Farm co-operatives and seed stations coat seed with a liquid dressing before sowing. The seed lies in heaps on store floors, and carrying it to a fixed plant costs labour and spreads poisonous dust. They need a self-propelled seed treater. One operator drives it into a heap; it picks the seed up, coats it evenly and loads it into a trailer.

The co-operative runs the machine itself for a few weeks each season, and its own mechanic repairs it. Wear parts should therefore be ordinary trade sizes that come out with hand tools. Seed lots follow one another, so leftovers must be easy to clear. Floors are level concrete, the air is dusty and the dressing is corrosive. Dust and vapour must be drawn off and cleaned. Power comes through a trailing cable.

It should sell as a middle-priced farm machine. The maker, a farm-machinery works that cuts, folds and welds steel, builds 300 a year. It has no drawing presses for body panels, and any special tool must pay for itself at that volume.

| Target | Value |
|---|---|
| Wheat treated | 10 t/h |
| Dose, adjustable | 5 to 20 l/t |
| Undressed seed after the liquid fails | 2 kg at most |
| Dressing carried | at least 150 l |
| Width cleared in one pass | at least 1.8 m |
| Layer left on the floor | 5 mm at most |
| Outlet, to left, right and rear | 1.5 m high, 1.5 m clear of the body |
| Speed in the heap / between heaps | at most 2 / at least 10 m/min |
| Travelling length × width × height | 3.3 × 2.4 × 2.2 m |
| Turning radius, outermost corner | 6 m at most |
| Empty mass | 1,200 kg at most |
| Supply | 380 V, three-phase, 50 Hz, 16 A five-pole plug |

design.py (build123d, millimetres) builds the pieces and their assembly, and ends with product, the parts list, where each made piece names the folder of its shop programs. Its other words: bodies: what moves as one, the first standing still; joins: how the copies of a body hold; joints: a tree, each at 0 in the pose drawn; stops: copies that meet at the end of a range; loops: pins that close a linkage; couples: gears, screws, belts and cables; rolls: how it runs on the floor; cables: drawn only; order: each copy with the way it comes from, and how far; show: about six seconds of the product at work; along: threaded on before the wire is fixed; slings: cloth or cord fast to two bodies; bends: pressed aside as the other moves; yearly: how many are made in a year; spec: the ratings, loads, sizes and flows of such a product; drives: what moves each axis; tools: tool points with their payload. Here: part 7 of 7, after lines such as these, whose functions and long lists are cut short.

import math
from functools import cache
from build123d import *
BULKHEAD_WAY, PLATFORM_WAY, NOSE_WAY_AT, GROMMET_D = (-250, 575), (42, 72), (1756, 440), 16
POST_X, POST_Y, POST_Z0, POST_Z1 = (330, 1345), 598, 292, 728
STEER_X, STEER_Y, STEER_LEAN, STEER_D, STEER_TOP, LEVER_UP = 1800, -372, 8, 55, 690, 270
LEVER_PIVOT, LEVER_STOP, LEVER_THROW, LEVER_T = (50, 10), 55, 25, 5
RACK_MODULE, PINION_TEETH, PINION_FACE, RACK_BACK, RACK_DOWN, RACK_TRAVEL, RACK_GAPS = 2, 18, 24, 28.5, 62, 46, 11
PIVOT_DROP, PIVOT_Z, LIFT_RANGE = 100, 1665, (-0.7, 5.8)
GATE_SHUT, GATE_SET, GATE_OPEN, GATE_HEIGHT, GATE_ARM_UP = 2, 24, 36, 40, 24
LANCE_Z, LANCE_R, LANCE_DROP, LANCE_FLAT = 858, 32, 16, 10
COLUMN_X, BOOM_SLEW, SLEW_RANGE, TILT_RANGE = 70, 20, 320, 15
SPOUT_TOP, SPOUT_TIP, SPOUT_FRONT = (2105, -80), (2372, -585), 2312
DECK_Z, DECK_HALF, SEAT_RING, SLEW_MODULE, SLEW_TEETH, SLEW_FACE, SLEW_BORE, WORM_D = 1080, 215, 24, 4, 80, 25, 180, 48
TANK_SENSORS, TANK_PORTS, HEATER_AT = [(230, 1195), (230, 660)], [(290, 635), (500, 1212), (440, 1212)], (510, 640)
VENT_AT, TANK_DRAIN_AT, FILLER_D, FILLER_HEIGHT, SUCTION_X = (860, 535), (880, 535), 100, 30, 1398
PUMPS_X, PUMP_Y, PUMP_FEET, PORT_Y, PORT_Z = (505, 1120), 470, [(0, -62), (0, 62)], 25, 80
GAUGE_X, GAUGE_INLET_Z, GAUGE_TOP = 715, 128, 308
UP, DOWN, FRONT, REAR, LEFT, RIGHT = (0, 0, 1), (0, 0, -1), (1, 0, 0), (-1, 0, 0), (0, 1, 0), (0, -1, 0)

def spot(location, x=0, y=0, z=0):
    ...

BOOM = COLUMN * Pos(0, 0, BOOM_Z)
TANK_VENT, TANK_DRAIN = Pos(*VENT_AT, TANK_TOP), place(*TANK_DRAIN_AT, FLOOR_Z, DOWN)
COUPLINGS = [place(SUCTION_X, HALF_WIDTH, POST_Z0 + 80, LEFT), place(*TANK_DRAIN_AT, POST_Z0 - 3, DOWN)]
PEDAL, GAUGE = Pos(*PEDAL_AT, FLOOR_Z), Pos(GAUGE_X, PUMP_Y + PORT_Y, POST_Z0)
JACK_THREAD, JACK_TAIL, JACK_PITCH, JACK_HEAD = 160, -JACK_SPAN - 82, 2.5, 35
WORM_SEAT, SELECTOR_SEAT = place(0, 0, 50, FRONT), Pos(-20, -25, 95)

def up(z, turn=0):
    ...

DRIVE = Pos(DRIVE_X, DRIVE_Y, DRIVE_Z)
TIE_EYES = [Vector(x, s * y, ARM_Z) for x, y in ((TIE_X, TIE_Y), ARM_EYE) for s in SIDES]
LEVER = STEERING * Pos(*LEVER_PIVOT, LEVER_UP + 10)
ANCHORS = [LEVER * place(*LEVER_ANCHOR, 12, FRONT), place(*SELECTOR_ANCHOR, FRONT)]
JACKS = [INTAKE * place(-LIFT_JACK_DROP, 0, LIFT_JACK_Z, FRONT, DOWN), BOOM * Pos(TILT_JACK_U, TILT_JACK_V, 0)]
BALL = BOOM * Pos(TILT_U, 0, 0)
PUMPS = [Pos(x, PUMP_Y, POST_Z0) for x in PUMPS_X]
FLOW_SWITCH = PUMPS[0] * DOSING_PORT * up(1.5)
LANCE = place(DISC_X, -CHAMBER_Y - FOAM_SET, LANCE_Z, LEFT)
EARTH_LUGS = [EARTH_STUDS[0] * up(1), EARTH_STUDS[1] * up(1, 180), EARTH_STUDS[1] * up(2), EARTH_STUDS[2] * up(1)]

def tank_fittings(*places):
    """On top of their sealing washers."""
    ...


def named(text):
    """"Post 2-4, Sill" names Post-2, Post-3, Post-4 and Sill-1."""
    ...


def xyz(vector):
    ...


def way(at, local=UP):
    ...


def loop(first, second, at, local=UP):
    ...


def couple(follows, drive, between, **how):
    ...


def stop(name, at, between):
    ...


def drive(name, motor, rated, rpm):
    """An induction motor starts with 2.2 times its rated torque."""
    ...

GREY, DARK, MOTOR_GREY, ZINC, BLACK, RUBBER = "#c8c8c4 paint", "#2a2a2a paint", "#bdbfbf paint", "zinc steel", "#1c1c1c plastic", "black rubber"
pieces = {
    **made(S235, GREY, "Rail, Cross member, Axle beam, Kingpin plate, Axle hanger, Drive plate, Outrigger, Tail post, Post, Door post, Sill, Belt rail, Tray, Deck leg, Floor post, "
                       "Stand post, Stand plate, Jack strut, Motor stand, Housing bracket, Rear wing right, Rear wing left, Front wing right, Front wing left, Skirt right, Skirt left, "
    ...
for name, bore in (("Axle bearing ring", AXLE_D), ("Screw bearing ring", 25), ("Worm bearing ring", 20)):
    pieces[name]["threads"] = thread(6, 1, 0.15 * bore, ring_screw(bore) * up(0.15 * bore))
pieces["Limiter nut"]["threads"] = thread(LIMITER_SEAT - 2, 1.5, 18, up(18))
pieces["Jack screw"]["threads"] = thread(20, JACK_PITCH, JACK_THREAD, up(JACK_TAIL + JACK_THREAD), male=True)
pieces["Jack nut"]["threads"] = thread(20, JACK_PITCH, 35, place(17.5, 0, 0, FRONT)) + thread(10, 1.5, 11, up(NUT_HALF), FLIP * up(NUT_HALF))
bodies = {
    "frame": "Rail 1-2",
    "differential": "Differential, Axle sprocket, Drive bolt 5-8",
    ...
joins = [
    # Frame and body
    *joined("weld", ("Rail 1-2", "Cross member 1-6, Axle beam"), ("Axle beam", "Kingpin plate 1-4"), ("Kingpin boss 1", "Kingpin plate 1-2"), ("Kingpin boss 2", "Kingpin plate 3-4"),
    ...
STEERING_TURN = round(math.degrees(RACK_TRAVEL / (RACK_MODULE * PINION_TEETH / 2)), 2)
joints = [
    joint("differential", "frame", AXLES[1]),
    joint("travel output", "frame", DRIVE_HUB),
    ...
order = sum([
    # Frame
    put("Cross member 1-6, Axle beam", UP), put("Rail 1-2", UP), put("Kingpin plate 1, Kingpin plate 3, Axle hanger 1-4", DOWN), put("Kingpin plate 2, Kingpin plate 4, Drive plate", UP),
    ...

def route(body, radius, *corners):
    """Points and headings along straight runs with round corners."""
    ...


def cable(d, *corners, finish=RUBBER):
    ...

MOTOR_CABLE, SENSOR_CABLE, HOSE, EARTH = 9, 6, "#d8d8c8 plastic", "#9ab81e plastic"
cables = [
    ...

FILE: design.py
    cable(4, spot(EARTH_LUGS[2], 22, 0, 2.5), spot(EARTH_LUGS[2], 130, 0, 2.5), spot(EARTH_LUGS[3], 130, 0, 2.5), spot(EARTH_LUGS[3], 22, 0, 2.5), finish=EARTH),
    # Suspension: tank > cock of the calibration column > dosing pump > flow switch > lance; the column breathes into the tank; filling pump > tank
    cable(12, spot(*tank_fittings(TANK_PORTS[0]), z=36), (GAUGE_X, *TANK_PORTS[0]), spot(GAUGE, 0, -100, 250), spot(GAUGE, 0, -100, GAUGE_INLET_Z), spot(GAUGE, 0, -45, GAUGE_INLET_Z), finish=HOSE),
    cable(12, spot(GAUGE, -45, 0, PORT_Z), spot(PUMPS[0], 140, PORT_Y, PORT_Z), finish=HOSE),
    cable(12, spot(FLOW_SWITCH, z=75), spot(FLOW_SWITCH, z=160), (780, 420, 500), (760, 140, 500), (760, 140, 690), (760, -300, 690), (680, -310, LANCE_Z), spot(LANCE, z=-106), spot(LANCE, z=-62), finish=HOSE),
    cable(12, spot(GAUGE, z=GAUGE_TOP + 20), spot(GAUGE, z=600), (GAUGE_X, TANK_PORTS[2][0], 1050), (GAUGE_X, *TANK_PORTS[2]), spot(*tank_fittings(TANK_PORTS[2]), z=36), finish=HOSE),
    cable(16, spot(PUMPS[1], 140, PORT_Y, PORT_Z), (1315, PUMP_Y + PORT_Y, POST_Z0 + PORT_Z), (1315, 480, 535), (865, 480, 535), (785, 560, 535), (785, 560, 720), (725, TANK_PORTS[1][0], 1080),
          (725, *TANK_PORTS[1]), spot(*tank_fittings(TANK_PORTS[1]), z=36), finish=HOSE),
    # Water from the coupling in the left wing to the filling pump; drain cock to the coupling under the tray
    cable(16, spot(COUPLINGS[0], z=-36), (SUCTION_X, PUMP_Y - PORT_Y, POST_Z0 + PORT_Z), spot(PUMPS[1], 140, -PORT_Y, PORT_Z), finish=HOSE),
    cable(16, spot(TANK_DRAIN, z=69.5), spot(COUPLINGS[1], z=-36), finish=HOSE),
    # Push-pull cable from the range lever to the gearbox
    {"d": 6, "finish": RUBBER, "through": [["range lever", xyz(spot(LEVER, 8, 110, 1 + LEVER_T / 2)), way(LEVER, FRONT)],
     *route("frame", 18, spot(ANCHORS[0]), spot(ANCHORS[0], z=32), spot(ANCHORS[0], 0, -60, 32), *[(STEER_X + PLATFORM_WAY[0], STEER_Y + PLATFORM_WAY[1], z) for z in (720, BULKHEAD_WAY[1])],
            (1700, *BULKHEAD_WAY), (400, *BULKHEAD_WAY), spot(ANCHORS[1], z=260), spot(ANCHORS[1])),
     ["range selector", xyz(spot(DRIVE * SELECTOR_SEAT, 8, -52, 11)), REAR]]},
]

product = {
    "name": "PS-10 self-propelled seed treater",
    "yearly": 300,
    "pieces": pieces,
    "bodies": {name: named(text) for name, text in bodies.items()},
    "joins": joins,
    "joints": joints,
    "stops": [
        stop("range lever", 0, "Range lever, Pivot bush 6"), stop("range lever", LEVER_THROW, "Range lever, Pivot bush 6"),
        stop("steering wheel", -STEERING_TURN, "Rack stop 1, Rack guide left"), stop("steering wheel", STEERING_TURN, "Rack stop 2, Rack guide left"),
        stop("intake", LIFT_RANGE[0], "Handwheel 1, Worm spacer 3"), stop("intake", LIFT_RANGE[1], "Pivot bush 8, Stand plate 1"),
        stop("seed gate", GATE_SHUT - GATE_SET, "Gate bar, Thumb screw"), stop("seed gate", GATE_OPEN - GATE_SET, "Gate bar, Thumb screw"),
        stop("column", 0, "Slew stop, Stop keeper"), stop("column", SLEW_RANGE, "Slew stop, Stop keeper"),
        stop("boom", -TILT_RANGE, "Boom arm left, Pivot bush 13"), stop("boom", TILT_RANGE, "Boom arm left, Pivot bush 13"),
    ],
    "loops": [
        loop("right tie rod", "right knuckle", Pos(TIE_EYES[2])), loop("left tie rod", "left knuckle", Pos(TIE_EYES[3])),
        loop("lift trunnion", "intake", JACKS[0] * Pos(0, 24), LEFT), loop("tilt trunnion", "boom", JACKS[1] * Pos(0, 24), LEFT), loop("joint cross", "boom screw", BALL * up(18)),
    ],
    "couples": [
        couple("travel output", "differential", "Drive sprocket, Axle sprocket", belt="Chain-1"),
        # This is the moving range; the selector shifts to 430:1 for work
        couple("travel rotor", "travel output", "Travel rotor, Travel output", ratio=60, unit=True),
        # The wheels follow the carrier one to one only straight ahead; in a turn their mean does
        couple("right rear wheel", "differential", "Side gear 1, Differential", ratio=1, unit=True),
        couple("left rear wheel", "differential", "Side gear 2, Differential", ratio=1, unit=True),
        {"follows": "range selector", "drive": "range lever", "ratio": -1.5, "cable": True},
        couple("rack", "steering wheel", "Rack, Pinion", ratio=-RACK_TRAVEL / STEERING_TURN),
        couple("intake rotor", "intake screw", "Small pulley 1, Large pulley 1", belt="Belt-1"),
        couple("gathering screws", "intake screw", "Foot output, Foot input", ratio=0.5, unit=True),
        couple("discharge rotor", "chamber screw", "Small pulley 2, Large pulley 2", belt="Belt-2"),
        couple("column screw", "chamber screw", "Elbow shaft 2, Elbow shaft 1", ratio=1, unit=True),
        # Slewing adds its own angle to the neck screw's turning
        couple("neck screw", "column screw", "Elbow shaft 4, Elbow shaft 3", ratio=1, unit=True),
        # The wheel has helical teeth without a throat, which is enough for a hand crank
        couple("slewing crank", "column", "Worm, Slew wheel", ratio=-SLEW_TEETH),
        couple("lift screw", "lift trunnion", "Jack screw 1, Jack nut 1", ratio=360 / JACK_PITCH),
        couple("tilt screw", "tilt trunnion", "Jack screw 2, Jack nut 2", ratio=360 / JACK_PITCH),
    ],
    "cables": cables,
    "slings": [["Air hose-1", "column", "boom"]],
    "bends": [["Hopper collar-1", name] for name in named("Outlet half 1-2")],
    "rolls": {"along": FRONT, "wheels": [[f"{side} {axle} wheel", f"Tyre-{k}"] for k, (axle, side) in enumerate([(a, s) for a in ("rear", "front") for s in ("right", "left")], 1)], "driven_by": "right rear wheel"},
    "drives": [
        {**drive("differential", "Travel gearmotor, Travel rotor", 260, 8), "brake": True},
        drive("intake screw", "Intake motor, Intake rotor", 27, 500), drive("chamber screw", "Discharge motor, Discharge rotor", 40, 500),
        {**drive("seed disc", "Disc motor, Disc rotor", 1.9, 880), "brake": True}, drive("atomiser", "Atomiser motor, Atomiser rotor", 1.28, 2750),
        drive("agitator", "Agitator gearmotor, Agitator shaft", 3.6, 280), drive("fan", "Fan, Fan impeller", 0.85, 2750),
    ],
    "tools": [{"on": "Spout-1", "at": xyz(spot(BOOM, SPOUT_TIP[0], 0, SPOUT_TIP[1])), "payload_kg": 12}],
    "order": order,
    "show": [
        {"move": {"column": 0, "boom": 12, "intake": 4, "steering wheel": 120}, "seconds": 1},
        {"move": {"column": 110, "boom": 12, "intake": 0, "steering wheel": 0}, "seconds": 2},
        {"move": {"column": 110, "boom": -6, "differential": 120, "intake screw": 1440, "chamber screw": 1440, "seed disc": 2520, "atomiser": 7200, "agitator": 360, "fan": 7200},
         "seconds": 3, "steady": True},
    ],
    "spec": {"grams": 1075000, "volts": 380, "watts": 5500},
}
